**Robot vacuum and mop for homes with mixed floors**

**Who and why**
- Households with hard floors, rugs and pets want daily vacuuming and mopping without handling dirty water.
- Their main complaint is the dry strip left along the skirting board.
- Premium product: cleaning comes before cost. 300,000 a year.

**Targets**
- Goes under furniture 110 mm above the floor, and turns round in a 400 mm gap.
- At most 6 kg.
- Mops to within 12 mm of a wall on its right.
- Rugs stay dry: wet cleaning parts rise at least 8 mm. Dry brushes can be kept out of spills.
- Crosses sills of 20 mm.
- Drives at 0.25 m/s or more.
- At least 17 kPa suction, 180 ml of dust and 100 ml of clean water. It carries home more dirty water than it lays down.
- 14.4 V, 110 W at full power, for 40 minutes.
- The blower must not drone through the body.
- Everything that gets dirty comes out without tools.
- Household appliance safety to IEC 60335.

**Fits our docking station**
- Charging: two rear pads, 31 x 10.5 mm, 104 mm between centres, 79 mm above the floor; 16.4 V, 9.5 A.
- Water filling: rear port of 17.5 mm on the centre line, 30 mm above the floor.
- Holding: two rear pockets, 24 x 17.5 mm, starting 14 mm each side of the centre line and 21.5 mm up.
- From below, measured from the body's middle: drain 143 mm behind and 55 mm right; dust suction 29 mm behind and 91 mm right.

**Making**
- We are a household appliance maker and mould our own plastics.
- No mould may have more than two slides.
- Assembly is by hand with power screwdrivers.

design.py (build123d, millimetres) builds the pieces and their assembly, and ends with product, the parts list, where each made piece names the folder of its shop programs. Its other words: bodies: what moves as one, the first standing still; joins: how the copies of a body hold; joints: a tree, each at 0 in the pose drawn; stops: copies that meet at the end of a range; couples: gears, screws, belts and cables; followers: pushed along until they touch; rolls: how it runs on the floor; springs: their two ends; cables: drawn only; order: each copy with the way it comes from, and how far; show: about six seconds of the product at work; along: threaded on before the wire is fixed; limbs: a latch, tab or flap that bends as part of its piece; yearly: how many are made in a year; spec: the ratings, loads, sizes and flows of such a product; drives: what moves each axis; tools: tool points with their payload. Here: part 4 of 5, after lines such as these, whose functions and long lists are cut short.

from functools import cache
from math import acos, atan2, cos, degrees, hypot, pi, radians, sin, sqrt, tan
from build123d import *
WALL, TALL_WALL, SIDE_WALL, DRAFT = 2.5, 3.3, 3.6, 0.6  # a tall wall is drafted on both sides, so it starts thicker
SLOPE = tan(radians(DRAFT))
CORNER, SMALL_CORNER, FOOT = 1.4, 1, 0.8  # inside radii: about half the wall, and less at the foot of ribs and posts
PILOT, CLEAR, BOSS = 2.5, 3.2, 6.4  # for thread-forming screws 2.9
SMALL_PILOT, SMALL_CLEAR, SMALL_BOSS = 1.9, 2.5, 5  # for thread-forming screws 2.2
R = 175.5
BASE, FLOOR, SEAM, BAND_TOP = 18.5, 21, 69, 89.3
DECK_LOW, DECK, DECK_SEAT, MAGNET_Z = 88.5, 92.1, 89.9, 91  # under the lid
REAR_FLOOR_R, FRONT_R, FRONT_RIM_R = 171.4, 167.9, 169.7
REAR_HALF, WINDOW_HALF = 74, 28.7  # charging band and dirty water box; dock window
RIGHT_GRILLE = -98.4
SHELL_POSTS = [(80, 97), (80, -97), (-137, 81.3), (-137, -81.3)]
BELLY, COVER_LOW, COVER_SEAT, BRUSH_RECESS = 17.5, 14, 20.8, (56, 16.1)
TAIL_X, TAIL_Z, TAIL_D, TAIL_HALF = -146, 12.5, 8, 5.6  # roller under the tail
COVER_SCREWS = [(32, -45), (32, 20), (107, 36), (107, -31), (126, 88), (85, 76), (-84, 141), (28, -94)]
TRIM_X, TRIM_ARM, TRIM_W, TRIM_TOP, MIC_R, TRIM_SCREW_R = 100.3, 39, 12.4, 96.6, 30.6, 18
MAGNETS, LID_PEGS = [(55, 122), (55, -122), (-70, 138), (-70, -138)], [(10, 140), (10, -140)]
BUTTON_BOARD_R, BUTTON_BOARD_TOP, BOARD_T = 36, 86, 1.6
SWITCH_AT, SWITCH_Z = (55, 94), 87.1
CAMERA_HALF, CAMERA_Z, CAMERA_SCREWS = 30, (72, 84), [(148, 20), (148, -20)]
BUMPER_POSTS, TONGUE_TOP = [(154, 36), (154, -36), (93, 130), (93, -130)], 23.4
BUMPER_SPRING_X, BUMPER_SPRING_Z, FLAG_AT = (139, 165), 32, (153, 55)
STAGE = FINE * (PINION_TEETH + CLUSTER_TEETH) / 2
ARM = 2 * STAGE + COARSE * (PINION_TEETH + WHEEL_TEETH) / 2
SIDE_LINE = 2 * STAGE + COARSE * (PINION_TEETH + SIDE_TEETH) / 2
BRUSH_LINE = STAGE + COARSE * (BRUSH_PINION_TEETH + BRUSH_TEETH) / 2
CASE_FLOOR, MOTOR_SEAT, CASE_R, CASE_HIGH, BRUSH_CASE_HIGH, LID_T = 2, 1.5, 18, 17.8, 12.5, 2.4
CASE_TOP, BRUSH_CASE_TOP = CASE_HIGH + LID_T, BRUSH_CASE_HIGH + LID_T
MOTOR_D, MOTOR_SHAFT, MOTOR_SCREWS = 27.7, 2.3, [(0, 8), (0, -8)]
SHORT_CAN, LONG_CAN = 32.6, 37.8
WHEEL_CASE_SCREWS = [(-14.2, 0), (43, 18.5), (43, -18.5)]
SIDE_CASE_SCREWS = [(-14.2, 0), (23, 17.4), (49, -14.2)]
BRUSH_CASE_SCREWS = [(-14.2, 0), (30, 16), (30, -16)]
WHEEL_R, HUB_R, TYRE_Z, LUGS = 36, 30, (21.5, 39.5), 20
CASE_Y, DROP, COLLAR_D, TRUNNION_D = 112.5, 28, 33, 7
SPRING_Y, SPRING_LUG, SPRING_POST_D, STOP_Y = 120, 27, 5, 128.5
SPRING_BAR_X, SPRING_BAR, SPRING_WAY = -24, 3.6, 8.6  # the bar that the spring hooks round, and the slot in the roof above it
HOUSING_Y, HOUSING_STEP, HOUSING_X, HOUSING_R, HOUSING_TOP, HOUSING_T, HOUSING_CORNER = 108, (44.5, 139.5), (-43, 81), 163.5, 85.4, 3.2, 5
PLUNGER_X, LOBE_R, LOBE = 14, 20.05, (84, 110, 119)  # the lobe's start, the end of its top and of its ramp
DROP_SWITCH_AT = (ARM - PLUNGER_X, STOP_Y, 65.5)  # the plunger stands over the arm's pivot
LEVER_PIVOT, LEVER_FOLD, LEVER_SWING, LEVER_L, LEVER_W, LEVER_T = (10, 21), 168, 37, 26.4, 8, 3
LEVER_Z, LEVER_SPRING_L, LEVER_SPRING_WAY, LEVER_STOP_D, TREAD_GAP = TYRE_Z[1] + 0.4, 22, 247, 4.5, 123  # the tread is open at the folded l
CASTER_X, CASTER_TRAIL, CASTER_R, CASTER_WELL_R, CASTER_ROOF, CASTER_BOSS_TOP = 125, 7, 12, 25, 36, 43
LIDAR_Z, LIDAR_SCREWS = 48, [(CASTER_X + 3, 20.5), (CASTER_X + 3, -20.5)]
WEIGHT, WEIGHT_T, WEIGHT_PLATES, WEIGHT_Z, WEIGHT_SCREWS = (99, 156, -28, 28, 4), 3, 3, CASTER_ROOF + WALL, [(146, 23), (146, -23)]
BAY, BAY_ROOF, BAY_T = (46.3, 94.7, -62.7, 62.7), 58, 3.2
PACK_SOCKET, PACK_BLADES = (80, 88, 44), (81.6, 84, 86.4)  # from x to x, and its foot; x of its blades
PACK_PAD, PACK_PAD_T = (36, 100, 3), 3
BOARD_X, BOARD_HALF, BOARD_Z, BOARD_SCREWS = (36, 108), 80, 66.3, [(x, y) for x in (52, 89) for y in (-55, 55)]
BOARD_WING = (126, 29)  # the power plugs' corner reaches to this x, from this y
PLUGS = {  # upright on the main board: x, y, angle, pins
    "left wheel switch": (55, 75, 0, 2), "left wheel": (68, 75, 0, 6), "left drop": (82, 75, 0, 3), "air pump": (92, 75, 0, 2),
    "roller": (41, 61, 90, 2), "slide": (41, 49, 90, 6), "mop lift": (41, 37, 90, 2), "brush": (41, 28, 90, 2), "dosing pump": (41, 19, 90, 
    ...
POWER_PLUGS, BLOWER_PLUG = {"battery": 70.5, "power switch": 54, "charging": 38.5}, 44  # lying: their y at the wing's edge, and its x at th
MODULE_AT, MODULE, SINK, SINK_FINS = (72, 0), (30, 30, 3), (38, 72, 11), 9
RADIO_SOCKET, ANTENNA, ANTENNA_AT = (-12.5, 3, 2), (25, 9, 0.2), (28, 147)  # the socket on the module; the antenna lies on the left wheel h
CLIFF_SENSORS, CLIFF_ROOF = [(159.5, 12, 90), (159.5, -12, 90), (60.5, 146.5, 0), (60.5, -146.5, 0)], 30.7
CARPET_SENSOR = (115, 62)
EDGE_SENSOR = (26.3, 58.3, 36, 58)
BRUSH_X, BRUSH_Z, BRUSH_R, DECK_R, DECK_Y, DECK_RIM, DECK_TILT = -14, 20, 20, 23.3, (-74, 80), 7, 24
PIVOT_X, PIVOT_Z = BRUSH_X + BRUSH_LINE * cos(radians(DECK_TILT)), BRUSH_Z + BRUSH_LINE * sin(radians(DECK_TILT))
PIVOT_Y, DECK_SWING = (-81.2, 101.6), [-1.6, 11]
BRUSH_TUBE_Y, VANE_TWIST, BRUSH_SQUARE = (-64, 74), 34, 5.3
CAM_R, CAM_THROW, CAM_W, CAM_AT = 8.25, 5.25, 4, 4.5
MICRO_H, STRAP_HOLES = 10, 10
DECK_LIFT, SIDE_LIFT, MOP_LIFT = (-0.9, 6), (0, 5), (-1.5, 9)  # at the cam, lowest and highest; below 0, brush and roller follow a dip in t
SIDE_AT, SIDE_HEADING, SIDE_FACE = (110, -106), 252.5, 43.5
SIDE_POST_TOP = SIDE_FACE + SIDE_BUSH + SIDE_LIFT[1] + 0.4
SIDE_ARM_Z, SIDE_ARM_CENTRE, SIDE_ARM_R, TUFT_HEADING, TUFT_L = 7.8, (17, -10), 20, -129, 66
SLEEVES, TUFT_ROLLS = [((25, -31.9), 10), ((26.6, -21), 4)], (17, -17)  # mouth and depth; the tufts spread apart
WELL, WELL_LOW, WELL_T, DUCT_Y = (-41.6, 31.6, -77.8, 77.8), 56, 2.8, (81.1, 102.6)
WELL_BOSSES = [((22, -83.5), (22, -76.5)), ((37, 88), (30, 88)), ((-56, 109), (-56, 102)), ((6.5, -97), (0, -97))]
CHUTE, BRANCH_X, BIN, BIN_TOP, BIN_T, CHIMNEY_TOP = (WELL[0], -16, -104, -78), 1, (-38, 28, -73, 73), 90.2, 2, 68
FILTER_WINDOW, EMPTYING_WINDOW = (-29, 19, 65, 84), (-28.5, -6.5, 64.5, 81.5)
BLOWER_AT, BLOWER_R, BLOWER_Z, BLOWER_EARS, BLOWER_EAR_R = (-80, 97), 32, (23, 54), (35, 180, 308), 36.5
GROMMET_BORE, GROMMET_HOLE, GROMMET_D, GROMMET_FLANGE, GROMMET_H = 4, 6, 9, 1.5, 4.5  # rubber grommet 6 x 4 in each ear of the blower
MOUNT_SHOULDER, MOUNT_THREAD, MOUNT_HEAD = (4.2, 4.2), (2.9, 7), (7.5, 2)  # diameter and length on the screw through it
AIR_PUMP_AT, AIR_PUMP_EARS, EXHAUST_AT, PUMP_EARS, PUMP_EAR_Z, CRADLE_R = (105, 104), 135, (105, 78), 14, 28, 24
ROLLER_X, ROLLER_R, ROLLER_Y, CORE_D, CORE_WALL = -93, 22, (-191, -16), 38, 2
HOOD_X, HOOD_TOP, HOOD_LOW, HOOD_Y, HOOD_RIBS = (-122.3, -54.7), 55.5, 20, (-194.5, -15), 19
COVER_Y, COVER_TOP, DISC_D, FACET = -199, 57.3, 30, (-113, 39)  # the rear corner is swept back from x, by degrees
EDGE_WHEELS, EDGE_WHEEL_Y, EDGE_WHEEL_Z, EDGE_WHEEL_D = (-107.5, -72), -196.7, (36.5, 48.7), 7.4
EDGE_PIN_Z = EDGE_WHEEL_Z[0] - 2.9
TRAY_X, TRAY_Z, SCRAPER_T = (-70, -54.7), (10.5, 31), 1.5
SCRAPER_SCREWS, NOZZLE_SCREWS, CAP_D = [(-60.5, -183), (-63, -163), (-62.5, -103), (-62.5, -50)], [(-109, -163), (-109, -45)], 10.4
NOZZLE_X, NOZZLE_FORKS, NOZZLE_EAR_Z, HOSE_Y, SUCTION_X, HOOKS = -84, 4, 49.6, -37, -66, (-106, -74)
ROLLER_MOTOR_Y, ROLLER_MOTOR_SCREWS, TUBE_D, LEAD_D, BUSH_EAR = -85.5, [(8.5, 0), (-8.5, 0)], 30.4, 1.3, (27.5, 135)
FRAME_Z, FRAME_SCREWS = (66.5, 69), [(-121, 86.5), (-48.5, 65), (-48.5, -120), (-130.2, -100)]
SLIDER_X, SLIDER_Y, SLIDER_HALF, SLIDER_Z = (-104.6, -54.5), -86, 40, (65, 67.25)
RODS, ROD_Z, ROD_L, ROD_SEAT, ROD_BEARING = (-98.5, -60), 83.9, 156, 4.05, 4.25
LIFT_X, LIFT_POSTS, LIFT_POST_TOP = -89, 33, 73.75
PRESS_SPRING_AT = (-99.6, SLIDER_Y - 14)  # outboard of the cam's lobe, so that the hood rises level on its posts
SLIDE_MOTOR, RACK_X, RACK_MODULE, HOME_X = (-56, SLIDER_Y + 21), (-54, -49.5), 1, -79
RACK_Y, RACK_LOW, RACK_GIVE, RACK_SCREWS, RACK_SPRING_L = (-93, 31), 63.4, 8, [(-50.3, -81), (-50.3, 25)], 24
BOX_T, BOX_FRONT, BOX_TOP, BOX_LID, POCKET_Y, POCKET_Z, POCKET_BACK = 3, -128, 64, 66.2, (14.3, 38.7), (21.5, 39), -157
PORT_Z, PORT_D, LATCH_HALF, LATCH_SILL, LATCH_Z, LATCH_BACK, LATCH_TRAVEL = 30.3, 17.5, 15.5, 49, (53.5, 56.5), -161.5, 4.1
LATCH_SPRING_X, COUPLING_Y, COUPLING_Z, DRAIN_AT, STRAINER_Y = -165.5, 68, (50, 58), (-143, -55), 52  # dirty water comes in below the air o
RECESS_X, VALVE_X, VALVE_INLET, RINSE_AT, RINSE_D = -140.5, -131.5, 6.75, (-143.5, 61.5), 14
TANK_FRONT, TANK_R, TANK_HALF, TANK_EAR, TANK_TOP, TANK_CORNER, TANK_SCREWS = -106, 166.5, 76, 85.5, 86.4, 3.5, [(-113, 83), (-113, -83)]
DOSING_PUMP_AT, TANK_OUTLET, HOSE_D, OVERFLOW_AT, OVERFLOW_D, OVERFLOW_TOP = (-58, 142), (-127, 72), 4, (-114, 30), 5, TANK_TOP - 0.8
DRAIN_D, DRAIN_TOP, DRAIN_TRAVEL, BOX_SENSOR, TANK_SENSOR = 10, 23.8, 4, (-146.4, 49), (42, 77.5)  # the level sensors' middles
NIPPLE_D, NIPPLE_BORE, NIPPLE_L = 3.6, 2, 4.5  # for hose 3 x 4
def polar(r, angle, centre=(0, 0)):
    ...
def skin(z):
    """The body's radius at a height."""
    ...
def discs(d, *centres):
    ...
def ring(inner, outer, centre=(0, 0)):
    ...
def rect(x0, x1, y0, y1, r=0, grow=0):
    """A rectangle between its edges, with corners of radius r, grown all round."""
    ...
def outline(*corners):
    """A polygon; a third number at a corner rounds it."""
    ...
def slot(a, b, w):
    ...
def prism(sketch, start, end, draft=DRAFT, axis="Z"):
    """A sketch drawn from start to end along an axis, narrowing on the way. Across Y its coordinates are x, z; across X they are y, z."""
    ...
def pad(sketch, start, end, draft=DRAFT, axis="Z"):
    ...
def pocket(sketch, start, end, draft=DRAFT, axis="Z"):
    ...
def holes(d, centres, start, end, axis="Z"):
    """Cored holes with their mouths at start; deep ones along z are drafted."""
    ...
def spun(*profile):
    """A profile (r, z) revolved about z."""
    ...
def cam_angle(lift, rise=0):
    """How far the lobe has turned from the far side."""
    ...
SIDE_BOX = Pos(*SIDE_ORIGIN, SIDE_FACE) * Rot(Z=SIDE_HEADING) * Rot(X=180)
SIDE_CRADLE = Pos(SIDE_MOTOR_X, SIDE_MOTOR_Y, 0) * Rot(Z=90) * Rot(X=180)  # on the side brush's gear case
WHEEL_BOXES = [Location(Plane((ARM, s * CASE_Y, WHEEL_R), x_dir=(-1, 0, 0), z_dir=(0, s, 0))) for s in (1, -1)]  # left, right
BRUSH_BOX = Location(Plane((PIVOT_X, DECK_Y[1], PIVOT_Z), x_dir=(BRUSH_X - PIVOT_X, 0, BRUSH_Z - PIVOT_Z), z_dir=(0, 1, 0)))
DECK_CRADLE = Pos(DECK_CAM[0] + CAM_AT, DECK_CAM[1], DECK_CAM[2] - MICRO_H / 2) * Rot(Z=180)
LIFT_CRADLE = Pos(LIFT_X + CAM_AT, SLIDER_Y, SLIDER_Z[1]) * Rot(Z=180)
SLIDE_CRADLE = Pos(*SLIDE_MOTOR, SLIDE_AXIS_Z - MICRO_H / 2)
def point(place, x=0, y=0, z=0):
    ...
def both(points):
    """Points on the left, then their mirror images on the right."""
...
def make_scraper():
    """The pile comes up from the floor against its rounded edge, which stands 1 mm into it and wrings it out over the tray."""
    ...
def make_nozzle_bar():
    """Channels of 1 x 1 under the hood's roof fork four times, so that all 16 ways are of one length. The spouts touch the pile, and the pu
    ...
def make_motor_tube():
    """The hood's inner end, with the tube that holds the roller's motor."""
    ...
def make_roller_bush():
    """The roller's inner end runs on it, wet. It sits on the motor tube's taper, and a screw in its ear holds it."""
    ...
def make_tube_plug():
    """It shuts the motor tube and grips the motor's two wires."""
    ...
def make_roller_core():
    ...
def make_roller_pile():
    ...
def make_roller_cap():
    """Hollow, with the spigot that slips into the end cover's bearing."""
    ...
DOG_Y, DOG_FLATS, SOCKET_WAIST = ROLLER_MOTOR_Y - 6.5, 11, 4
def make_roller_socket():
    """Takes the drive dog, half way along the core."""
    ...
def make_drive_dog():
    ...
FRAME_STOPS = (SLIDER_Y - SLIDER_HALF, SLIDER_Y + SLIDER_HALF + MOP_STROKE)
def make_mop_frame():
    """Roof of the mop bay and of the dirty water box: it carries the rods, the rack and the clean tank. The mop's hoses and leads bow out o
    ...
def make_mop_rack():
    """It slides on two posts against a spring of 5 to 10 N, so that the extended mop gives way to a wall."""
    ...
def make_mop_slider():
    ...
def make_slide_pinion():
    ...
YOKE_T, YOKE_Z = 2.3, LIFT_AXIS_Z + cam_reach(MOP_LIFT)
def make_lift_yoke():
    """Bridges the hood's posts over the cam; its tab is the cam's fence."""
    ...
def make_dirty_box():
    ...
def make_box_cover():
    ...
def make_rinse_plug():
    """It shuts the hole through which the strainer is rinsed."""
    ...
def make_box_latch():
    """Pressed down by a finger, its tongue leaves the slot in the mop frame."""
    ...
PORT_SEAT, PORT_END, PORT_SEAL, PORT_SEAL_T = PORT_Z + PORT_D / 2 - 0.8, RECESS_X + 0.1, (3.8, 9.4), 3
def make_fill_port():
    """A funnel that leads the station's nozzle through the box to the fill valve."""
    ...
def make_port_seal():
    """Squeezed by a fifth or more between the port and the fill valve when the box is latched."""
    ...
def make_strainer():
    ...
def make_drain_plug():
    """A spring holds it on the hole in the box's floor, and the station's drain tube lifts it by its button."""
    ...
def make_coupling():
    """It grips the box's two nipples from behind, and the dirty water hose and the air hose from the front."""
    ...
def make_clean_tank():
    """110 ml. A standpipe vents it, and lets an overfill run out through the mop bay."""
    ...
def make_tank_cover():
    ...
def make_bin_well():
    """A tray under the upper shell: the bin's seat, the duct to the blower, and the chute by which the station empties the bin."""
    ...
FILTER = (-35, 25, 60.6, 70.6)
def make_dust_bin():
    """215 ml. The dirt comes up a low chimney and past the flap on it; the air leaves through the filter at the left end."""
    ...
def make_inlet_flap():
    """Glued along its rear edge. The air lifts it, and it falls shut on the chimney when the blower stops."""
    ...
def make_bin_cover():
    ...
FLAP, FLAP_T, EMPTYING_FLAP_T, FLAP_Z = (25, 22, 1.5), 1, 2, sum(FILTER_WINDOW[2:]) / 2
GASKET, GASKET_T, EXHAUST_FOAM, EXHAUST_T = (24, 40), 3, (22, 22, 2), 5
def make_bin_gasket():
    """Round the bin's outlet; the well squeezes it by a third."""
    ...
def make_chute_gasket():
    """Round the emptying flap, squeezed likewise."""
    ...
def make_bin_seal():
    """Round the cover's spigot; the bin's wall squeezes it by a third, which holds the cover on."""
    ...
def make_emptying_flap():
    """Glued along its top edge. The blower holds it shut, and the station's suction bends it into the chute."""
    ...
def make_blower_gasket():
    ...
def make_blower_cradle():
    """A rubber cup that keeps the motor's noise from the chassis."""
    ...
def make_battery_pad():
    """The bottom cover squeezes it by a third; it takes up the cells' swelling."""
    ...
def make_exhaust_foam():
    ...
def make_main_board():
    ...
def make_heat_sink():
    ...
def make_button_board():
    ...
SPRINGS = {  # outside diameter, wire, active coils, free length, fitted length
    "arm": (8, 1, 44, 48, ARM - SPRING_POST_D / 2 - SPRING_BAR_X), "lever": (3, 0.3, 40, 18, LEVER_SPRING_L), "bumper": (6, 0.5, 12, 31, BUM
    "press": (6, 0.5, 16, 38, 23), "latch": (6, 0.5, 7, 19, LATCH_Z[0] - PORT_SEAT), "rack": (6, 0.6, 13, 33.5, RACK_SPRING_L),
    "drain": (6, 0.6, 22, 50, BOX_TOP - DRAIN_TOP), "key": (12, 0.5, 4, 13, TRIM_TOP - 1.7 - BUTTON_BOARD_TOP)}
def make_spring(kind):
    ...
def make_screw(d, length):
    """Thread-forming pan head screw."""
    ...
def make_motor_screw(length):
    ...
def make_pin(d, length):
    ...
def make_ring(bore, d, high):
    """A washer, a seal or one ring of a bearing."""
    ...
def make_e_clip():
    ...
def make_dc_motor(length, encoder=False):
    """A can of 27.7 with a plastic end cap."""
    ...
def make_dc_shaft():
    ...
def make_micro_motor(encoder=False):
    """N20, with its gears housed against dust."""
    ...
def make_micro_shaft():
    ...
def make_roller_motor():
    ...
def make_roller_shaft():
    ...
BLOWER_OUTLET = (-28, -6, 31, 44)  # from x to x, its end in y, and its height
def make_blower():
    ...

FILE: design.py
def make_grommet():
    """It keeps an ear of the blower off its screw and its boss."""
    with BuildPart() as grommet:
        pad(discs(GROMMET_D), 0, GROMMET_FLANGE, 0)
        pad(discs(GROMMET_D), GROMMET_H - GROMMET_FLANGE, GROMMET_H, 0)
        fillet(grommet.edges().filter_by(GeomType.CIRCLE), 0.6)
        pad(discs(GROMMET_HOLE), 0, GROMMET_H, 0)
        pocket(discs(GROMMET_BORE), 0, GROMMET_H, 0)
    return grommet.part


def make_shoulder_screw():
    """Thread-forming. Its shoulder seats on the boss, so that the head only just squeezes the grommet."""
    (d, length), (shoulder, grip), (head, high) = MOUNT_THREAD, MOUNT_SHOULDER, MOUNT_HEAD
    r, tip = d / 2, -grip - length
    with BuildPart() as screw:
        add(spun((0, tip), (0.2 * r, tip), (r, tip + 0.8 * d), (r, -grip), (shoulder / 2, -grip), (shoulder / 2, 0), (head / 2, 0), (head / 2, 0.4 * high), (head / 4, high), (0, high)))
        pocket(rect(-r, r, -r / 4, r / 4) + rect(-r / 4, r / 4, -r, r), high, 0.4 * high, 0)
    return screw.part


def make_impeller():
    z = BLOWER_OUTLET[3]
    with BuildPart() as impeller:
        pad(discs(3), z - 10.9, z - 7, 0)
        pad(discs(50), z - 7, z - 6, 0)
        pad(Sketch([slot(polar(10, a), polar(24, a + 50), 1) for a in range(0, 360, 40)]), z - 6, z + 6, 0)
    return impeller.part


PUMP_PORTS = (64, 54)  # the heights of the air pump's two nipples; the dosing pump's are both at the first


def pump_body(d, ears):
    pad(discs(d), FLOOR + 0.5, 70, 0)
    pad(slot(*ears, 7), PUMP_EAR_Z, PUMP_EAR_Z + WALL, 0)
    holes(CLEAR, ears, PUMP_EAR_Z, PUMP_EAR_Z + WALL)


def make_air_pump():
    with BuildPart() as pump:
        pump_body(20, [polar(s * PUMP_EARS, AIR_PUMP_EARS) for s in (-1, 1)])
        for axis, z in zip("XY", PUMP_PORTS):
            pad(ring(NIPPLE_BORE / 2, NIPPLE_D / 2, (0, z)), -9, -14, 0, axis)
    return pump.part


def make_dosing_pump():
    with BuildPart() as pump:
        pump_body(17, [(0, -PUMP_EARS), (0, PUMP_EARS)])
        pad(Sketch([ring(NIPPLE_BORE / 2, NIPPLE_D / 2, (y, PUMP_PORTS[0])) for y in (-3.5, 3.5)]), -6, -13, 0, "X")
    return pump.part


def make_level_sensor():
    with BuildPart() as sensor:
        pad(rect(-4, 4, -8, 8), 0, 3, 0)
    return sensor.part


def make_fill_valve():
    with BuildPart() as valve:
        pad(discs(8), PORT_Z - 5, FRAME_Z[1] + 2.5, 0)
        pad(discs(7, (0, PORT_Z)), 0, -VALVE_INLET, 0, "X")
        pocket(discs(4), PORT_Z - 2.5, FRAME_Z[1] + 2.5, 0)
        holes(3.6, [(0, PORT_Z)], 0, -VALVE_INLET, "X")
    return valve.part


def pack_blades():
    return Sketch([rect(x - 0.4, x + 0.4, BAY[3] - 5, BAY[3]) for x in PACK_BLADES])


def make_battery():
    with BuildPart() as battery:
        pad(rect(*BAY, 3, -0.8), BELLY + PACK_PAD_T - 1, BAY_ROOF, 0)
        fillet(battery.faces().sort_by(Axis.Z)[-1].edges(), 1.5)
        pocket(pack_blades(), BAY_ROOF, PACK_SOCKET[2] + 2, 0)
    return battery.part


def make_battery_socket():
    x0, x1, foot = PACK_SOCKET
    with BuildPart() as socket:
        pad(rect(x0 + 0.2, x1 - 0.2, BAY[3] - 0.2, BAY[3] + BAY_T + 3), foot, foot + 13, 0)
        pad(pack_blades(), foot + 3, foot + 11, 0)
    return socket.part


def make_dock_receiver():
    low, top = SEAM + 2, SEAM + 9
    glass = lambda z: skin(SEAM) - WALL - (BAND_TOP + 1.2 - z) * SLOPE
    with BuildPart() as receiver:
        add(spun((glass(low) - 3, low), (glass(low), low), (glass(top), top), (glass(low) - 3, top)))
        add(prism(rect(-R, 0, -9, 9), low, top, 0), mode=Mode.INTERSECT)
    return receiver.part


def make_lidar_base():
    """Its hood stands in the blind sector behind the head, and carries the loops of the upper shell's leads."""
    ears, hood = [(0, y) for _, y in LIDAR_SCREWS], rect(-19.2, 22, -17, 17, 6)
    with BuildPart() as base:
        pad(rect(-22, 22, -17, 17, 6), 0, 7, 0)
        pad((hood & rect(-22, -13, -18, 18)) - discs(35.2), 7, 18.6, 0)
        pad(hood, 18.6, 20, 0)
        pad(slot(*ears, 7), 0, 3, 0)
        holes(CLEAR, ears, 0, 3)
        holes(8.06, [(0, 0)], 7, 4)
    return base.part


def make_lidar_head():
    with BuildPart() as head:
        pad(discs(8), 4.1, 7.4, 0)
        pad(discs(34), 7.4, 18, 0)
        holes(7, [(-5, 12.7), (5, 12.7)], 18, 14, "X")  # laser and receiver
    return head.part


def make_camera():
    low, top = CAMERA_Z[0] - 1, CAMERA_Z[1] - 1
    with BuildPart() as camera:
        pad(rect(153, 164, -CAMERA_HALF + 2, CAMERA_HALF - 2, 2), low, top, 0)
        pad(Sketch([slot((x, y), (x + 7, y), 7) for x, y in CAMERA_SCREWS]), top - 2, top, 0)
        holes(CLEAR, CAMERA_SCREWS, top - 2, top)
        pad(discs(7, *[(y, (low + top) / 2 + 1) for y in (-21, 0, 21)]), 164, 165, 0, "X")  # lens between two line lasers
    return camera.part


def make_edge_sensor():
    with BuildPart() as sensor:
        pad(ring(FRONT_R - 3.8, FRONT_R - 0.1), EDGE_SENSOR[2] - 1, EDGE_SENSOR[3] + 1, 0)
        add(edge_sensor_opening(), mode=Mode.INTERSECT)
    return sensor.part


def make_drop_sensor():
    with BuildPart() as sensor:
        pad(rect(-6.6, 6.6, -4.1, 4.1, 0.8), BELLY, CLIFF_ROOF, 0)
    return sensor.part


def make_carpet_sensor():
    with BuildPart() as sensor:
        pad(discs(16.2), BELLY, CLIFF_ROOF, 0)
    return sensor.part


def make_optical_switch():
    with BuildPart() as switch:
        pad(rect(-9, 1, -5, 5) - rect(-6, 2, -1.5, 1.5), 0, 8, 0)
        pad(slot(SWITCH_EAR, (SWITCH_EAR[0], 4.5), 4.6), SWITCH_BOSS, 4, 0)
        pocket(discs(SMALL_CLEAR, SWITCH_EAR), 0, 4, 0)
    return switch.part


def make_drop_switch():
    with BuildPart() as switch:
        pad(rect(4, 16.8, -2.9, 2.9), 0, -6.5, 0)
        pad(slot((0, 0), (5, 0), 5.6), 0, -2, 0)
        holes(SMALL_CLEAR, [(0, 0)], 0, -2)
        pocket(discs(1.66, (PLUNGER_X, 0)), -6.5, -2.9, 0)
    return switch.part


def make_switch_plunger():
    with BuildPart() as plunger:
        pad(discs(1.6), -3.5, -9.6, 0)
        fillet(plunger.faces().sort_by(Axis.Z)[0].edges(), 0.7)
    return plunger.part


def make_power_switch():
    with BuildPart() as switch:
        pad(rect(-10.5, 10.5, -7.5, 7.5), 0, 2, 0)
        pad(rect(-9.5, 9.5, -6.35, 6.35), 0, -11, 0)
        pad(outline((-8.3, 2), (8.3, 2), (8.3, 5.1), (-8.3, 3.1)), -5, 5, 0, "Y")
        pad(outline((-10.1, -2.05), (-9.4, -6), (9.4, -6), (10.1, -2.05)), -2.5, 2.5, 0, "Y")  # catches
        pad(rect(-3.9, -3.1, -2.4, 2.4) + rect(3.1, 3.9, -2.4, 2.4), -11, -17.1, 0)
    return switch.part


def make_speaker():
    with BuildPart() as speaker:
        add(spun((0, 0), (6.75, 0), (6.75, 2.4), (11, 2.4), (14, 4.4), (14, 5), (12, 5), (5, 3.6), (0, 4.2)))
    return speaker.part


def make_processor():
    (w, d, h), (x, y, socket_top) = MODULE, RADIO_SOCKET
    with BuildPart() as module:
        pad(rect(-w / 2, w / 2, -d / 2, d / 2), 0, 0.8, 0)
        pad(rect(-w / 2, w / 2, -d / 2, d / 2, 0.5, -1) - rect(-w / 2, x + 2.5, y - 2.5, y + 2.5), 0.8, h, 0)  # screening can
        pad(discs(2, (x, y)), 0.8, socket_top, 0)  # MHF4 socket for the antenna's lead
    return module.part


def make_antenna():
    w, d, t = ANTENNA
    with BuildPart() as antenna:
        pad(rect(-w / 2, w / 2, -d / 2, d / 2, 1), 0, t, 0)
    return antenna.part


def make_filter():
    x0, x1, y0, y1 = FILTER
    low, top = WELL_LOW + WELL_T + BIN_T, BIN_TOP - 3.5
    with BuildPart() as cartridge:
        pad(rect(*FILTER), low, top, 0)
        fillet(cartridge.faces().sort_by(Axis.Z)[0].edges(), SMALL_CORNER)
        pocket(Sketch([rect(x, x + 1.4, low + 3, top - 3) for x in range(int(x0) + 4, int(x1) - 3, 3)]), y1, y0 + 1.5, 0, "Y")  # pleats
    return cartridge.part


def make_tuft():
    """A bundle of bristles that droops to the floor."""
    with BuildPart() as tuft:
        pad(discs(3.36), 0, 10, 0)
        rows = [(10, 0, 0, 3.36), (24, -0.7, -0.5, 3.6), (38, -2.1, -1, 3.8), (52, -3.9, -0.8, 4), (TUFT_L, -5.9, 0, 4.2)]
        loft([Pos(x, y, z) * discs(d).face() for z, x, y, d in rows])
    return tuft.part


# ---------------------------------------------------------------- assembly

X, Y, Z = (1, 0, 0), (0, 1, 0), (0, 0, 1)
FLIP = Rot(X=180)


def aimed(origin, way, x_dir=None):
    return Location(Plane(origin, x_dir=x_dir, z_dir=way))


def down(centres, z):
    """Places of screws that go in from above."""
    return [Pos(x, y, z) for x, y in centres]


def up(centres, z):
    return [place * FLIP for place in down(centres, z)]


def on_wheel(side, x=0, y=0, z=0, angle=0):
    """A place in a wheel's coordinates; side 0 is the left wheel, and side 1 its mirror image."""
    hand = 1 - 2 * side
    return WHEEL_BOXES[side] * Pos(ARM + x, hand * y, z) * Rot(Z=hand * angle)


SIDES = (0, 1)
BOXES = [*WHEEL_BOXES, SIDE_BOX, BRUSH_BOX]
CRADLES = [DECK_CRADLE, SIDE_BOX * SIDE_CRADLE, LIFT_CRADLE, SLIDE_CRADLE]
MICROS = [place * aimed((0, 0, MICRO_H / 2), X, Y) for place in CRADLES]
LIFTS = {"deck": DECK_LIFT, "side": SIDE_LIFT, "mop": MOP_LIFT}
MICRO_SHAFTS = [place * Rot(Z=angle) for place, angle in zip(MICROS, (cam_angle(DECK_LIFT), 180 + cam_angle(SIDE_LIFT), cam_angle(MOP_LIFT), 0))]
STRAPS = [place * Pos(-4.5, 0, MICRO_H) * Rot(Z=90) for place in CRADLES] + down([(PIVOT_X, y) for y in PIVOT_Y], PIVOT_Z + TRUNNION_D / 2 + 0.15)
BRUSH = BRUSH_BOX * Pos(BRUSH_LINE, 0, -DECK_Y[1])  # its z is the robot's y
ROLLER = aimed((ROLLER_X, 0, ROLLER_R), Y, X)
ROLLER_MOTOR = ROLLER * Pos(Z=ROLLER_MOTOR_Y) * FLIP
SPINDLE = SIDE_BOX * Pos(SIDE_LINE, 0)
CASTER, LIDAR = Pos(CASTER_X, 0), Pos(LIDAR_SCREWS[0][0], 0, LIDAR_Z)
CASTER_AXLE, TAIL_AXLE = aimed((CASTER_X - CASTER_TRAIL, 0, CASTER_R), Y), aimed((TAIL_X, 0, TAIL_Z), Y)
LEVERS = [on_wheel(k, *LEVER_PIVOT, LEVER_Z, LEVER_FOLD) for k in SIDES]
LEVER_SPRING_ENDS = [[point(on_wheel(k, *p, LEVER_Z + LEVER_T / 2 + 0.1)) for p in (LEVER_ANCHOR, LEVER_HOOK)] for k in SIDES]
ARM_SPRING_ENDS = [[[x, y, WHEEL_R + SPRING_LUG] for x in (SPRING_BAR_X, SPRING_BAR_X + SPRINGS["arm"][4])] for y in (SPRING_Y, -SPRING_Y)]
BUMPER_SPRING_ENDS = [[[x, y, BUMPER_SPRING_Z] for x in BUMPER_SPRING_X] for _, y in BUMPER_POSTS[:2]]
PRESS_SPRING_ENDS = [[*PRESS_SPRING_AT, HOOD_TOP + dz] for dz in (0, SPRINGS["press"][4])]
LATCH_SPRING_ENDS = [[LATCH_SPRING_X, 0, z] for z in (PORT_SEAT, LATCH_Z[0])]
RACK_SPRING_ENDS = [[RACK_SCREWS[0][0], RACK_Y[1] + dy, RACK_LOW] for dy in (0, RACK_SPRING_L)]
DRAIN_SPRING_ENDS = [[*DRAIN_AT, z] for z in (DRAIN_TOP, BOX_TOP)]
LEVEL_SENSORS = [aimed((BOX_SENSOR[0], REAR_HALF + 0.1, BOX_SENSOR[1]), Y, X), aimed((TANK_FRONT - (TANK_EAR - TANK_SENSOR[1]) * SLOPE, *TANK_SENSOR), (1, 0, -SLOPE), Y)]
DROP_SWITCHES = down(both([DROP_SWITCH_AT[:2]]), DROP_SWITCH_AT[2])
OPTICAL_SWITCHES = BUMPER_SWITCHES + [HOME_SWITCH]
WASHERS = down(BUMPER_POSTS, TONGUE_TOP + 0.3) + down([SIDE_POST], SIDE_POST_TOP)
SPEAKER = Rot(Z=RIGHT_GRILLE) * Pos(HOUSING_R - 24.5 * SLOPE + 0.03, 0, FLOOR + 24.5) * Rot(Y=90 - DRAFT)


def on_bin(side, window):
    """On the bin's end wall, over a window."""
    x, z = sum(window[:2]) / 2, FLAP_Z
    return aimed((x, side * (BIN[3] - (BIN_TOP - z) * SLOPE), z), (0, side, -SLOPE), X)


def spanning(ends):
    return aimed(ends[0], Vector(*ends[1]) - Vector(*ends[0]))


if __name__ == "__main__":
    screw, short_screw, small_screw, motor_screw = make_screw(2.9, 9.5), make_screw(2.9, 6.5), make_screw(2.2, 6.5), make_motor_screw(4)
    arm_cover, wheel_gear, tyre, lever, teeth = make_arm_cover(), make_wheel_gear(), make_tyre(), make_climbing_lever(), make_lever_teeth()
    pinion, first_gear, second_gear, dc_shaft, wheel_motor = make_motor_pinion(), make_first_gear(), make_second_gear(), make_dc_shaft(), make_dc_motor(LONG_CAN, True)
    micro_motor, micro_shaft, cam, strap, magnet, contact = make_micro_motor(), make_micro_shaft(), make_lift_cam(), make_strap(), make_pin(6, 3), make_charging_contact()
    assembly = Compound(children=[
        Location() * make_chassis(),  # Chassis-1
        Location() * make_bottom_cover(),  # Bottom cover-1
        Location() * make_right_wall(),  # Right wall-1
        Location() * make_left_wall(),  # Left wall-1
        Location() * make_upper_shell(),  # Upper shell-1
        Location() * make_dock_window(),  # Dock window-1
        carrier_place(1) * make_left_carrier(),  # Left contact carrier-1
        carrier_place(-1) * make_right_carrier(),  # Right contact carrier-1
        *[contact_place(side) * contact for side in (1, -1)],  # Charging contact
        Location() * make_lid(),  # Lid-1
        Location() * make_button_trim(),  # Button trim-1
        *[place * magnet for place in down(MAGNETS, MAGNET_Z - 3) + down(MAGNETS, MAGNET_Z)],  # Magnet
        Location() * make_bumper(),  # Bumper-1
        Location() * make_visor(),  # Visor-1
        Location() * make_camera_window(),  # Camera window-1
        *[spanning(ends) * make_spring("bumper") for ends in BUMPER_SPRING_ENDS],  # Bumper spring
        *[place * make_ring(3.2, 9, 0.8) for place in WASHERS[:2] + WASHERS[4:]],  # Stop washer
        *[place * make_ring(3.2, 12, 0.8) for place in WASHERS[2:4]],  # Flank washer
        *[place * Pos(Z=0.8) * short_screw for place in WASHERS],  # Stop screw
        *[place * screw for place in down(SHELL_POSTS + STOP_POSTS, DECK_SEAT)],  # Shell screw
        *[place * screw for place in up(WALL_SCREWS, BELLY)],  # Wall screw
        *[place * screw for place in up(COVER_SCREWS, COVER_SEAT)],  # Cover screw

        *[place * pinion for place in BOXES],  # Motor pinion
        *[place * Pos(STAGE, 0) * first_gear for place in BOXES[:3]],  # First gear
        *[place * Pos(2 * STAGE, 0) * second_gear for place in BOXES[:3]],  # Second gear
        *[place * Pos(k * STAGE, 0, 1) * make_pin(2, 18) for place in BOXES[:3] for k in (1, 2)],  # Gear pin
        *[place * Pos(*at, MOTOR_SEAT) * motor_screw for place in BOXES for at in MOTOR_SCREWS],  # Motor screw
        *[place * Pos(*at, top) * make_screw(2.2, 8) for place, screws, top in zip(BOXES, (WHEEL_CASE_SCREWS, WHEEL_CASE_SCREWS, SIDE_CASE_SCREWS, BRUSH_CASE_SCREWS), [CASE_TOP] * 3 + [BRUSH_CASE_TOP]) for at in screws],  # Gearbox screw

        Location() * make_left_housing(),  # Left wheel housing-1
        Location() * make_right_housing(),  # Right wheel housing-1
        *[place * screw for place in up(HOUSING_SCREWS, BELLY)],  # Housing screw
        WHEEL_BOXES[0] * make_left_arm(),  # Left arm-1
        WHEEL_BOXES[1] * make_right_arm(),  # Right arm-1
        *[place * arm_cover for place in WHEEL_BOXES],  # Arm cover
        *[place * wheel_motor for place in WHEEL_BOXES],  # Wheel motor
        *[place * dc_shaft for place in WHEEL_BOXES],  # Wheel motor shaft
        *[on_wheel(k) * wheel_gear for k in SIDES],  # Wheel gear
        *[on_wheel(k, z=CASE_TOP) * make_ring(14.5, 19, 5) for k in SIDES],  # Wheel bearing outer
        *[on_wheel(k, z=CASE_TOP) * make_ring(10, 12.9, 5) for k in SIDES],  # Wheel bearing inner
        on_wheel(0) * make_left_hub(),  # Left hub-1
        on_wheel(1) * make_right_hub(),  # Right hub-1
        *[on_wheel(k, z=TYRE_Z[1] - WALL) * screw for k in SIDES],  # Hub screw
        *[on_wheel(k, angle=TREAD_GAP) * tyre for k in SIDES],  # Tyre
        *[place * lever for place in LEVERS],  # Climbing lever
        *[place * teeth for place in LEVERS],  # Lever teeth
        *[place * Pos(Z=-8.2) * make_ring(3.2, 7, 0.5) for place in LEVERS],  # Lever washer
        *[place * Pos(Z=-8.2) * FLIP * small_screw for place in LEVERS],  # Lever screw
        *[spanning(ends) * make_spring("lever") for ends in LEVER_SPRING_ENDS],  # Lever spring
        *[spanning(ends) * make_spring("arm") for ends in ARM_SPRING_ENDS],  # Arm spring
        *[place * make_drop_switch() for place in DROP_SWITCHES],  # Wheel switch
        *[place * Pos(PLUNGER_X, 0) * make_switch_plunger() for place in DROP_SWITCHES],  # Switch plunger
        *[place * Pos(Z=-2) * FLIP * small_screw for place in DROP_SWITCHES],  # Wheel switch screw

        CASTER * make_caster_fork(),  # Caster fork-1
        CASTER * Pos(Z=CASTER_PLATE) * make_caster_stem(),  # Caster stem-1

        CASTER * Pos(Z=CASTER_PLATE + STEM_GROOVE[0]) * make_e_clip(),  # Caster clip-1
        CASTER_AXLE * make_caster_wheel(),  # Caster wheel-1
        CASTER_AXLE * Pos(Z=-12) * make_pin(3, 24),  # Caster axle-1
        *[Pos(Z=WEIGHT_Z + k * WEIGHT_T) * make_balance_weight() for k in range(WEIGHT_PLATES)],  # Balance weight
        *[place * make_screw(2.9, 16) for place in down(WEIGHT_SCREWS, WEIGHT_Z + WEIGHT_PLATES * WEIGHT_T)],  # Weight screw
        TAIL_AXLE * make_tail_roller(),  # Tail roller-1
        TAIL_AXLE * Pos(Z=-9) * make_pin(2, 18),  # Tail pin-1

        *[place * micro_motor for place in MICROS[:3]],  # Lift motor
        *[place * micro_shaft for place in MICRO_SHAFTS[:3]],  # Lift motor shaft
        *[place * Pos(Z=CAM_AT) * cam for place in MICRO_SHAFTS[:3]],  # Lift cam
        *[place * strap for place in STRAPS],  # Strap
        *[place * Pos(x, 0, STRAP_T) * small_screw for place in STRAPS for x in (-STRAP_HOLES, STRAP_HOLES)],  # Strap screw

        Location() * make_brush_deck(),  # Brush deck-1
        Location() * make_deck_end(),  # Deck end-1
        Location() * make_bearing_block(),  # Bearing block-1
        Location() * make_brush_guard(),  # Brush guard-1
        Location() * make_guard_lip(),  # Guard lip-1
        Location() * make_deck_boot(),  # Deck boot-1
        BRUSH_BOX * make_brush_case(),  # Brush gear case-1
        BRUSH_BOX * make_brush_cover(),  # Brush gear cover-1
        BRUSH_BOX * make_dc_motor(LONG_CAN),  # Brush motor-1
        BRUSH_BOX * dc_shaft,  # Brush motor shaft-1
        BRUSH_BOX * Pos(STAGE, 0, 1) * make_pin(2, 12),  # Cluster pin-1
        BRUSH_BOX * Pos(STAGE, 0) * make_brush_cluster(),  # Brush cluster-1
        BRUSH_BOX * Pos(BRUSH_LINE, 0) * make_brush_gear(),  # Brush gear-1
        BRUSH * Pos(Z=BRUSH_TUBE_Y[0]) * make_brush_tube(),  # Brush tube-1
        BRUSH * Pos(Z=BRUSH_TUBE_Y[0]) * make_brush_vanes(),  # Brush vanes-1
        BRUSH * Pos(Z=BRUSH_TUBE_Y[1]) * make_brush_drive_end(),  # Brush drive end-1
        BRUSH * Pos(Z=BRUSH_TUBE_Y[0]) * FLIP * make_brush_idle_end(),  # Brush idle end-1
        *[place * make_ring(8.4, 11, 5) for place in (BRUSH * Pos(Z=DECK_Y[0] + 1), ROLLER * Pos(Z=ROLLER_Y[0] + 2))],  # Idler bearing outer
        *[place * make_ring(5, 6.9, 5) for place in (BRUSH * Pos(Z=DECK_Y[0] + 1), ROLLER * Pos(Z=ROLLER_Y[0] + 2))],  # Idler bearing inner

        SIDE_BOX * make_side_case(),  # Side gear case-1
        SIDE_BOX * make_side_cover(),  # Side gear cover-1
        SIDE_BOX * make_dc_motor(SHORT_CAN),  # Side motor-1
        SIDE_BOX * dc_shaft,  # Side motor shaft-1
        SPINDLE * make_side_gear(),  # Side spindle-1
        Pos(*SIDE_AT) * make_side_brush(),  # Side brush-1
        *[Pos(*SIDE_AT) * along_tuft(mouth) * Pos(Z=-depth) * Rot(Z=roll) * make_tuft() for (mouth, depth), roll in zip(SLEEVES, TUFT_ROLLS)],  # Tuft
        Pos(*SIDE_AT, 5.4) * FLIP * small_screw,  # Side brush screw-1

        Location() * make_mop_frame(),  # Mop frame-1
        *[place * screw for place in down(FRAME_SCREWS, FRAME_Z[1])],  # Frame screw
        *[aimed((x, FRAME_STOPS[0] - 5, ROD_Z), Y) * make_pin(4, ROD_L) for x in RODS],  # Guide rod
        Location() * make_mop_rack(),  # Mop rack-1
        *[place * make_ring(3.2, 7, 0.5) for place in up(RACK_SCREWS, RACK_LOW - 0.1)],  # Rack washer
        *[place * small_screw for place in up(RACK_SCREWS, RACK_LOW - 0.6)],  # Rack screw
        spanning(RACK_SPRING_ENDS) * make_spring("rack"),  # Rack spring-1
        Location() * make_mop_slider(),  # Mop slider-1
        MICROS[3] * make_micro_motor(True),  # Slide motor-1
        MICRO_SHAFTS[3] * micro_shaft,  # Slide motor shaft-1
        MICRO_SHAFTS[3] * Pos(Z=sum(RACK_X) / 2 - SLIDE_MOTOR[0]) * make_slide_pinion(),  # Slide pinion-1
        Pos(LIFT_X, SLIDER_Y) * make_lift_yoke(),  # Lift yoke-1
        *[place * screw for place in down(LIFT_POST_AT, LIFT_POST_TOP + YOKE_T)],  # Yoke screw
        spanning(PRESS_SPRING_ENDS) * make_spring("press"),  # Mop spring-1
        Location() * make_mop_hood(),  # Mop hood-1
        Location() * make_nozzle_bar(),  # Nozzle bar-1
        *[place * screw for place in down(NOZZLE_SCREWS, NOZZLE_EAR_Z + 2)],  # Nozzle screw
        Pos(Z=TRAY_Z[1]) * make_scraper(),  # Scraper-1
        Location() * make_drip_tray(),  # Drip tray-1
        Location() * make_tray_screen(),  # Tray screen-1
        *[place * short_screw for place in down(SCRAPER_SCREWS[:2], TRAY_Z[1] + SCRAPER_T + 2) + up(SCRAPER_SCREWS[2:], TRAY_Z[1])],  # Scraper screw
        *[place * make_screw_cap() for place in down([SCRAPER_SCREWS[1], NOZZLE_SCREWS[0]], HOOD_TOP)],  # Screw cap
        Location() * make_end_cover(),  # End cover-1
        ROLLER * Pos(Z=COVER_Y + 0.6) * FLIP * make_end_disc(),  # End disc-1
        *[Pos(x, EDGE_WHEEL_Y) * make_edge_wheel() for x in EDGE_WHEELS],  # Edge wheel
        *[Pos(x, EDGE_WHEEL_Y, EDGE_PIN_Z) * make_pin(2, 18) for x in EDGE_WHEELS],  # Edge wheel pin
        Location() * make_motor_tube(),  # Motor tube-1
        ROLLER * Pos(Z=HOOD_Y[1]) * FLIP * make_roller_bush(),  # Roller bush-1
        ROLLER * Pos(*polar(BUSH_EAR[0], -BUSH_EAR[1]), HOOD_Y[1] + WALL) * small_screw,  # Bush screw-1
        ROLLER * Pos(Z=HOOD_Y[1] + WALL) * FLIP * make_tube_plug(),  # Tube plug-1
        ROLLER_MOTOR * make_roller_motor(),  # Roller motor-1
        ROLLER_MOTOR * make_roller_shaft(),  # Roller motor shaft-1
        *[ROLLER_MOTOR * Pos(*at, WALL) * make_motor_screw(5) for at in ROLLER_MOTOR_SCREWS],  # Roller motor screw
        ROLLER_MOTOR * Pos(Z=WALL) * make_ring(4, 8, 3),  # Lip seal-1
        ROLLER * Pos(Z=DOG_Y) * FLIP * make_drive_dog(),  # Drive dog-1
        ROLLER * Pos(Z=DOG_Y - 10.5) * make_roller_socket(),  # Roller socket-1
        ROLLER * Pos(Z=ROLLER_Y[0]) * make_roller_core(),  # Roller core-1
        ROLLER * Pos(Z=ROLLER_Y[0]) * make_roller_pile(),  # Roller pile-1
        ROLLER * Pos(Z=ROLLER_Y[0]) * make_roller_cap(),  # Roller cap-1

        Location() * make_dirty_box(),  # Dirty water box-1
        Location() * make_box_cover(),  # Box cover-1
        Pos(*RINSE_AT, BOX_LID) * make_rinse_plug(),  # Rinse plug-1
        Location() * make_box_latch(),  # Box latch-1
        spanning(LATCH_SPRING_ENDS) * make_spring("latch"),  # Latch spring-1
        Location() * make_fill_port(),  # Fill port-1
        aimed((PORT_END, 0, PORT_Z), X) * make_port_seal(),  # Port seal-1
        Location() * make_strainer(),  # Strainer-1
        Pos(*DRAIN_AT) * make_drain_plug(),  # Drain plug-1
        spanning(DRAIN_SPRING_ENDS) * make_spring("drain"),  # Drain spring-1
        *[place * make_level_sensor() for place in LEVEL_SENSORS],  # Level sensor
        aimed((BOX_FRONT - 0.4, 0, 0), X, Y) * make_coupling(),  # Box coupling-1
        Location() * make_clean_tank(),  # Clean tank-1
        Location() * make_tank_cover(),  # Tank cover-1
        *[place * screw for place in down(TANK_SCREWS, TANK_EAR)],  # Tank screw
        Pos(VALVE_X, 0) * make_fill_valve(),  # Fill valve-1
        Pos(*DOSING_PUMP_AT) * make_dosing_pump(),  # Dosing pump-1
        Pos(*AIR_PUMP_AT) * make_air_pump(),  # Air pump-1
        *[place * screw for place in down(PUMP_SCREWS, PUMP_EAR_Z + WALL)],  # Pump screw

        Location() * make_bin_well(),  # Bin well-1
        *[place * screw for place in down([centre for centre, _ in WELL_BOSSES], DECK_SEAT)],  # Well screw
        Location() * make_dust_bin(),  # Dust bin-1
        Location() * make_bin_cover(),  # Bin cover-1
        Location() * make_filter(),  # Filter-1
        Pos(sum(BIN[:2]) / 2, 0, BIN_TOP - GASKET_T) * make_bin_seal(),  # Bin seal-1
        on_bin(1, FILTER_WINDOW) * make_bin_gasket(),  # Bin gasket-1
        on_bin(-1, EMPTYING_WINDOW) * make_chute_gasket(),  # Chute gasket-1
        on_bin(-1, EMPTYING_WINDOW) * make_emptying_flap(),  # Emptying flap-1
        Location() * make_inlet_flap(),  # Inlet flap-1
        Pos(*BLOWER_AT) * make_blower_cradle(),  # Blower cradle-1
        Pos(*BLOWER_AT) * make_blower(),  # Blower-1
        Pos(*BLOWER_AT) * make_impeller(),  # Impeller-1
        *[place * make_grommet() for place in down(BLOWER_SCREWS, PUMP_EAR_Z)],  # Blower grommet
        *[place * make_shoulder_screw() for place in down(BLOWER_SCREWS, PUMP_EAR_Z + MOUNT_SHOULDER[1])],  # Blower screw
        Pos(*BLOWER_AT, BLOWER_Z[1]) * make_blower_gasket(),  # Blower gasket-1
        Pos(*BLOWER_AT) * aimed((sum(BLOWER_OUTLET[:2]) / 2, *BLOWER_OUTLET[2:]), Y, X) * make_exhaust_foam(),  # Exhaust foam-1

        Location() * make_battery(),  # Battery-1
        Pos(sum(BAY[:2]) / 2, 0, BELLY - 1) * make_battery_pad(),  # Battery pad-1
        Location() * make_battery_socket(),  # Battery socket-1
        Pos(Z=BOARD_Z) * make_main_board(),  # Main board-1
        *[place * make_screw(2.9, 8) for place in down(BOARD_SCREWS, BOARD_Z + BOARD_T)],  # Board screw
        Pos(*MODULE_AT, BOARD_Z + BOARD_T) * make_processor(),  # Processor module-1
        Pos(*MODULE_AT, BOARD_Z + BOARD_T + MODULE[2]) * make_heat_sink(),  # Heat sink-1
        Pos(*ANTENNA_AT, HOUSING_TOP) * make_antenna(),  # Antenna-1
        Pos(TRIM_X, 0, BUTTON_BOARD_TOP) * FLIP * make_button_board(),  # Button board-1
        Pos(TRIM_X, 0, BUTTON_BOARD_TOP) * make_spring("key"),  # Key spring-1
        *[place * small_screw for place in up(TRIM_SCREWS, BUTTON_BOARD_TOP - BOARD_T)],  # Trim screw
        Pos(*SWITCH_AT, SWITCH_Z) * make_power_switch(),  # Power switch-1
        LIDAR * make_lidar_base(),  # Lidar base-1
        LIDAR * make_lidar_head(),  # Lidar head-1
        *[place * screw for place in down(LIDAR_SCREWS, LIDAR_Z + 3)],  # Lidar screw
        Location() * make_camera(),  # Camera-1
        *[place * screw for place in up(CAMERA_SCREWS, CAMERA_Z[1] - 3)],  # Camera screw
        Location() * make_edge_sensor(),  # Edge sensor-1
        Location() * make_dock_receiver(),  # Dock receiver-1
        *[Pos(x, y) * Rot(Z=angle) * make_drop_sensor() for x, y, angle in CLIFF_SENSORS],  # Drop sensor
        Pos(*CARPET_SENSOR) * make_carpet_sensor(),  # Carpet sensor-1
        *[place * make_optical_switch() for place in OPTICAL_SWITCHES],  # Optical switch
        *[place * Pos(*SWITCH_EAR, 4) * small_screw for place in OPTICAL_SWITCHES],  # Optical switch screw
        SPEAKER * make_speaker(),  # Speaker-1
    ])


# ---------------------------------------------------------------- cables and hoses

WIRE, RED, SIGNAL, HOSE = "black plastic", "red plastic", "white plastic", "#e8e8e0 rubber"  # the hoses are silicone, 3 x 4


def stations_along(d, way):
    """Body, place and heading along corners (x, y, z), bent to three diameters; a name is the body that carries the corners after it."""
    body, bodies, corners = "body", [], []
    for item in way:
        if isinstance(item, str):
            body = item
        else:
            bodies.append(body)
            corners.append(Vector(*item))
    headings = [(b - a).normalized() for a, b in zip(corners, corners[1:])]
    stations = [(bodies[0], corners[0], headings[0])]
    for body, corner, before, after in zip(bodies[1:], corners[1:], headings, headings[1:]):
        reach = 3.05 * d * tan(radians(before.get_angle(after)) / 2)
        stations += [(body, corner - before * reach, before), (body, corner + after * reach, after)]
    stations.append((bodies[-1], corners[-1], headings[-1]))
    return [s for s, following in zip(stations, stations[1:]) if (s[1] - following[1]).length > 1] + stations[-1:]


def cable(d, finish, stations):
    return {"d": d, "finish": finish, "through": [[body, [round(v, 2) for v in at], [round(v, 3) for v in heading]] for body, at, heading in stations]}


def lead(d, finish, *way):
    """A hose, a single core, or a sheathed cable with a core for each pin of its plug."""
    return cable(d, finish, stations_along(d, way))


def into(plug, height, offset=0):
    """The end of a lead, down into its keyed plug on the main board."""
    x, y, *_ = PLUGS[plug]
    return (x, y + offset, height), (x, y + offset, BOARD_Z + BOARD_T)


def level_into(plug, offset=0):
    """The end of a wire, level into its keyed plug at the board's wing."""
    return [(BOARD_WING[0] + dx, POWER_PLUGS[plug] + offset, BOARD_Z + BOARD_T + 2.6) for dx in (17, -6)]


def wires(plug, d, height, *way):
    """One wire of diameter d for each pin of a plug; they run side by side."""
    *_, angle, pins = PLUGS[plug]
    *run, (body, end, heading) = stations_along(1.6 * d, (*way, *into(plug, height)))
    side = Vector(*polar(1, angle))
    cores = [[(body, end + side * 2 * (k - (pins - 1) / 2), heading)] for k in range(pins)]
    for body, at, heading in run[::-1]:
        side = (side - heading * side.dot(heading)).normalized()
        for k, core in enumerate(cores):
            across, over = polar(d / 2 / sin(pi / pins), 270 - (k + 0.5) * 360 / pins)
            core.insert(0, (body, at + side * across + side.cross(heading) * over, heading))
    return [cable(d, finish, core) for finish, core in zip((RED, WIRE, SIGNAL), cores)]


# Rails
#   pack   14.4 V, 8 A: from the battery through a 12 A fuse and the power switch, on plugs of 15 A
#   charge the station's 16.4 V, 9.5 A: two contacts, a 12 A fuse, an ideal diode, a switch and a shunt. The controller holds the switch on while the pack's heat, volts and current are in range
#   5 V    2 A, step-down converter: processor module, lidar, camera, amplifier. Two diodes feed it from the pack's rail or from the contacts, so that the station wakes a robot whose pack has cut off
#   3.3 V  0.5 A, regulator: controller, encoders, sensors, button board
# Loads, each on the plug of its name
#   one DRV8870 bridge each, on plugs of 2 A: wheels and side brush (limited to 1 A, which is 0.9 N m at a wheel), main brush and roller (1.8 A), slide and three lifts (85 mA).
#   The controller reads each one's current: it stops and reverses a jammed brush, and finds the ends of a lift. The encoders of wheels and slide share their motors' leads
#   air pump, dosing pump: one MOSFET with a diode and a resettable fuse each; blower (4.2 A, on a plug of 5 A): pack, speed input and speed output of its own driver
#   12 V motors and pumps are fed by pulse width
#   drop, carpet, edge and level sensors, dock receiver, bumper, home and wheel switches: controller inputs; lidar, camera, button board: serial lines; speaker: amplifier
#   The wheel switches stop the drives when the robot is lifted, and the power switch cuts them all. There are no brakes: the bridges short the motors.
#   A full dirty water box stops both pumps, and a full tank the station's filling.
# The upper shell's leads have loops, so that its front can be held 100 mm up to plug them in. The mop's hoses and leads bow out over the frame's left end as it slides in.
cables = [
    lead(HOSE_D, HOSE, "mop lift", (-66, -37, 14), (-66, -37, 73.5), (-68, -20, 74.5), "body", (-84, 40, 79), (-97, 62, 79), (-102.5, 88.5, 72.5), (-108.5, 68, 50), (-124.5, 68, 50)),  # dirty hose
    lead(HOSE_D, HOSE, (-124.5, 68, 58), (-109, 68, 58), (-61, 74.5, 58), (-36, 81.5, 52), (25, 104, 53.5), (78, 104, 64), (94, 104, 64)),  # air hose
    lead(HOSE_D, HOSE, "mop lift", (-84, -37, 57), (-84, -37, 73.5), (-85, -20, 74.5), "body", (-90, 40, 83), (-101, 64, 84), (-99.5, 101.5, 74.5), (-84, 138.5, 64), (-68, 138.5, 64)),  # clean hose
    lead(HOSE_D, HOSE, (-127, 79.5, 72), (-127, 84, 72), (-127, 93, 74.5), (-84, 145.5, 64), (-68, 145.5, 64)),  # tank hose
    lead(HOSE_D, HOSE, (105, 93, 54), (105, 78, 54), (105, 78, 14.5)),  # air pump's exhaust, through the floor
    lead(2.2, RED, (-161.1, 50, 72.5), (-156, 64.5, 80.5), (-136, 101.5, 71.5), (-81, 116.5, 62.5), (-46, 106.5, 57.5), (10.5, 101, 50), (49.5, 92.5, 52.5),
         (103.5, 69.5, 56), *level_into("charging", 2.5)),  # left contact
    lead(2.2, WIRE, (-161.1, -50, 72.5), (-166.5, -28, 87), (-168.5, -6, 85), (-168.5, 11, 83), (-164.5, 35, 82), (-161, 48.5, 82), (-154, 69, 83), (-146.5, 83.5, 84), (-77.5, 121, 72),
         (-42.5, 106, 51.5), (23.5, 103.5, 50), (97.5, 76.5, 79), *level_into("charging", -2.5)),  # right contact
    lead(3, WIRE, (-59, 97, 31), (-49, 99, 32), (-42, 98.5, 32), (38, 101, 51.5), (44, 97, 72), (44, 79, 72)),  # blower
    lead(2, RED, (86.4, 68.9, 50), (86.4, 76, 50), (125.5, 82.5, 61), *level_into("battery", 3.5)),  # battery plus
    lead(2, WIRE, (84, 68.9, 50), (84, 76, 50), (91, 77, 53.5), (125.5, 62, 61), *level_into("battery")),  # battery minus
    lead(1, SIGNAL, (81.6, 68.9, 50), (81.6, 76, 50), (90.5, 78.5, 53), *level_into("battery", -3.5)),  # battery thermistor
    lead(2, RED, (51.5, 94, 71), (51.5, 94, 63), (78.5, 103.5, 68.5), (118, 112, 77), (136, 88, 77), *level_into("power switch", -2.5)),  # switch out
    lead(2, RED, (58.5, 94, 71), (58.5, 94, 63), (67.5, 98, 65.5), (80.5, 104.5, 75), (113.5, 100.5, 73.5), (120, 117, 73), (141, 80, 74), (142.5, 64, 70), *level_into("power switch", 2.5)),  # switch in
    lead(2.6, WIRE, "mop slide", (-82, -60, 76), (-79, -46, 72), (-79, -30, 71), "body", (-67, 52, 71), (-67, 69, 73), (-65, 71, 57), (-29, 71, 52.5), (35, 65.5, 52),
         (33, 62.5, 79), *into("slide", 84)),
    lead(1.3, RED, "mop lift", (-91.5, -23.5, 22), (-91.5, -7.2, 22), (-73, -7.2, 60), (-73, -30, 60), (-73, -30, 72), (-73, -22, 72), "body", (-61, 56, 71), (-61, 68, 71), (-61, 68, 60),
         (-34, 75.5, 53), (33, 69.5, 54.5), (35.5, 67.5, 75.5), *into("roller", 81, 1)),  # roller plus
    lead(1.3, WIRE, "mop lift", (-94.5, -23.5, 22), (-94.5, -7.2, 22), (-75, -7.2, 60), (-75, -30, 60), (-75, -30, 72), (-75, -22, 72), "body", (-63, 56, 71), (-63, 68, 71), (-63, 68, 60),
         (-48.5, 70.5, 52.5), (33.5, 62, 54.5), (33, 60.5, 75.5), *into("roller", 81, -1)),  # roller minus
    *wires("mop lift", 1, 81, "mop slide", (-58, -86, 72.3), (-52, -86, 72.3), (-52, -84, 83.5), (-52, -48, 83.5), "body", (-52, 30, 75), (-58, 69, 72), (-58, 70, 60), (-48.5, 71, 59),
         (-40, 67, 53.5), (33.5, 54, 54), (35, 43.5, 76.5)),
    lead(2.8, WIRE, "left arm", (58.8, 71.6, 48), (60, 77, 57.5), "body", (72.5, 106, 87.5), *into("left wheel", 84)),
    lead(2.8, WIRE, "right arm", (58.8, -71.6, 48), (61.5, -78, 58.5), "body", (63.5, -82, 66), (66.5, -82, 80.5), *into("right wheel", 80.5)),
    lead(2.4, WIRE, (124.3, 0, 84.4), (124.3, 0, 69.5), (124.3, -38, 69.5), (147, -38, 70), (147, 22, 70), (112, 22, 72), (107, 12.5, 80), *into("button", 81)),
    lead(2.4, WIRE, (153, 12, 76), (139, 12, 76), (139, -38, 77), (112, -38, 77), (112, 0, 78), (106.5, 11.5, 82), *into("camera", 81)),
    lead(2.4, WIRE, (106, -5, 51), (101, -15.5, 49.5), (123, -21, 82), *into("lidar", 81)),
    lead(1.13, WIRE, (MODULE_AT[0] + RADIO_SOCKET[0], RADIO_SOCKET[1], 69.6), (48.5, RADIO_SOCKET[1], 69.6), (48.5, RADIO_SOCKET[1], 80), (48.5, 64, 80), (42.7, 88, 80), (35.5, 104, 86.2),
         (*ANTENNA_AT, 86.2)),  # antenna, coaxial
    *wires("dock", 1, 82, (-169.5, 8.9, 75), (-163, 41, 77), (-162, 54, 77.5), (-157, 63, 71), (-140.5, 94, 70.5), (-119.5, 92.5, 64.5), (-73, 68, 61), (-47.5, 71, 49), (-29, 59.5, 52.5),
         (32.5, 29.5, 53.5), (34.5, 15.5, 77)),
    *wires("dosing pump", 1, 81, (-58, 142, 70), (-58, 142, 76), (-54.5, 133, 74), (-43, 103.5, 45.5), (-2, 78, 52), (4.5, 71.5, 49.5), (32.5, 44, 54.5), (35.5, 26, 76.5)),
    *wires("box level", 1, 81, (-146.4, 77.1, 49), (-146.4, 83, 49), (-137.5, 89.5, 45.5), (-97.5, 66, 25.5), (-72, 64.5, 30), (-62, 65.5, 36), (-49.5, 71.5, 40.5), (-20.5, 58.5, 53), (-3, 50.5, 51),
         (32.5, 9.5, 53), (35.5, -2, 77)),
    *wires("tank level", 1, 81, (-104.5, 46, 77.5), (-104.5, 52, 77.5), (-54, 78.5, 70), (-50, 79.5, 68), (-39.5, 59.5, 50.5), (-17.5, 45.5, 52.5), (32, 17.5, 49.5), (35, 5.5, 77.5)),
    *wires("air pump", 1, 81, (105, 104, 70), (105, 104, 77)),
    *wires("left wheel switch", 1, 81, (53, 126, 65.5), (53, 124, 75), (53, 112, 80), (53, 106, 80), (53.5, 97, 71.5)),
    *wires("right wheel switch", 1, 81, (53, -126, 65.5), (53, -124, 75), (53, -112, 80), (53, -104, 81)),
    *wires("brush", 1.3, 82, "deck lift", (29.8, 40.2, 39.5), (33, 30, 52), "body", (33.5, 24, 63), (33, 29.5, 71.5), (33, 41.5, 75.5), (40, 38, 85)),

    *wires("deck lift", 1, 80.5, (20.5, -88, 38), (30, -88, 42), (53.5, -79.5, 77.5)),
    *wires("side brush", 1.3, 80, "side brush lift", (122.4, -66.6, 78), (115, -69.5, 79), "body", (107.5, -72.5, 80)),
    *wires("side lift", 1, 82, "side brush lift", (123.3, -92, 48.5), (121, -90.5, 62.5), "body", (112, -86, 74)),
    *wires("home", 1, 80, (-79, -136, 73), (-69, -140, 75), (-55.5, -131, 82), (-40, -109, 87.5), (14.5, -104.5, 83.5)),
    *wires("speaker", 1, 83, (-24, -163, 54), (-24, -162.5, 62.5), (-24, -163.5, 87), (-10.5, -138, 87), (-6, -111.5, 87), (0.5, -108, 87)),
    *wires("edge", 1, 80, (50, -156.2, 50), (56, -150, 56), (81.5, -141, 62.5), (87, -95, 74)),
    *wires("right drop", 1, 80, (60.5, -146.5, 30.7), (60.5, -146.5, 36.5), (82.5, -141, 48.5), (89.5, -96.5, 73.5)),
    *wires("left drop", 1, 80, (60.5, 146.5, 30.7), (60.5, 146.5, 36.5), (82.5, 140, 57.5), (87, 97, 75)),
    *wires("carpet", 1, 80, (115, 62, 30.7), (115, 62, 36.5), (130, 29, 70.5)),
    *wires("front left drop", 1, 80, (159.5, 12, 30.7), (159.5, 12, 52), (137, 25, 53.5), (112.5, 16, 74.5)),
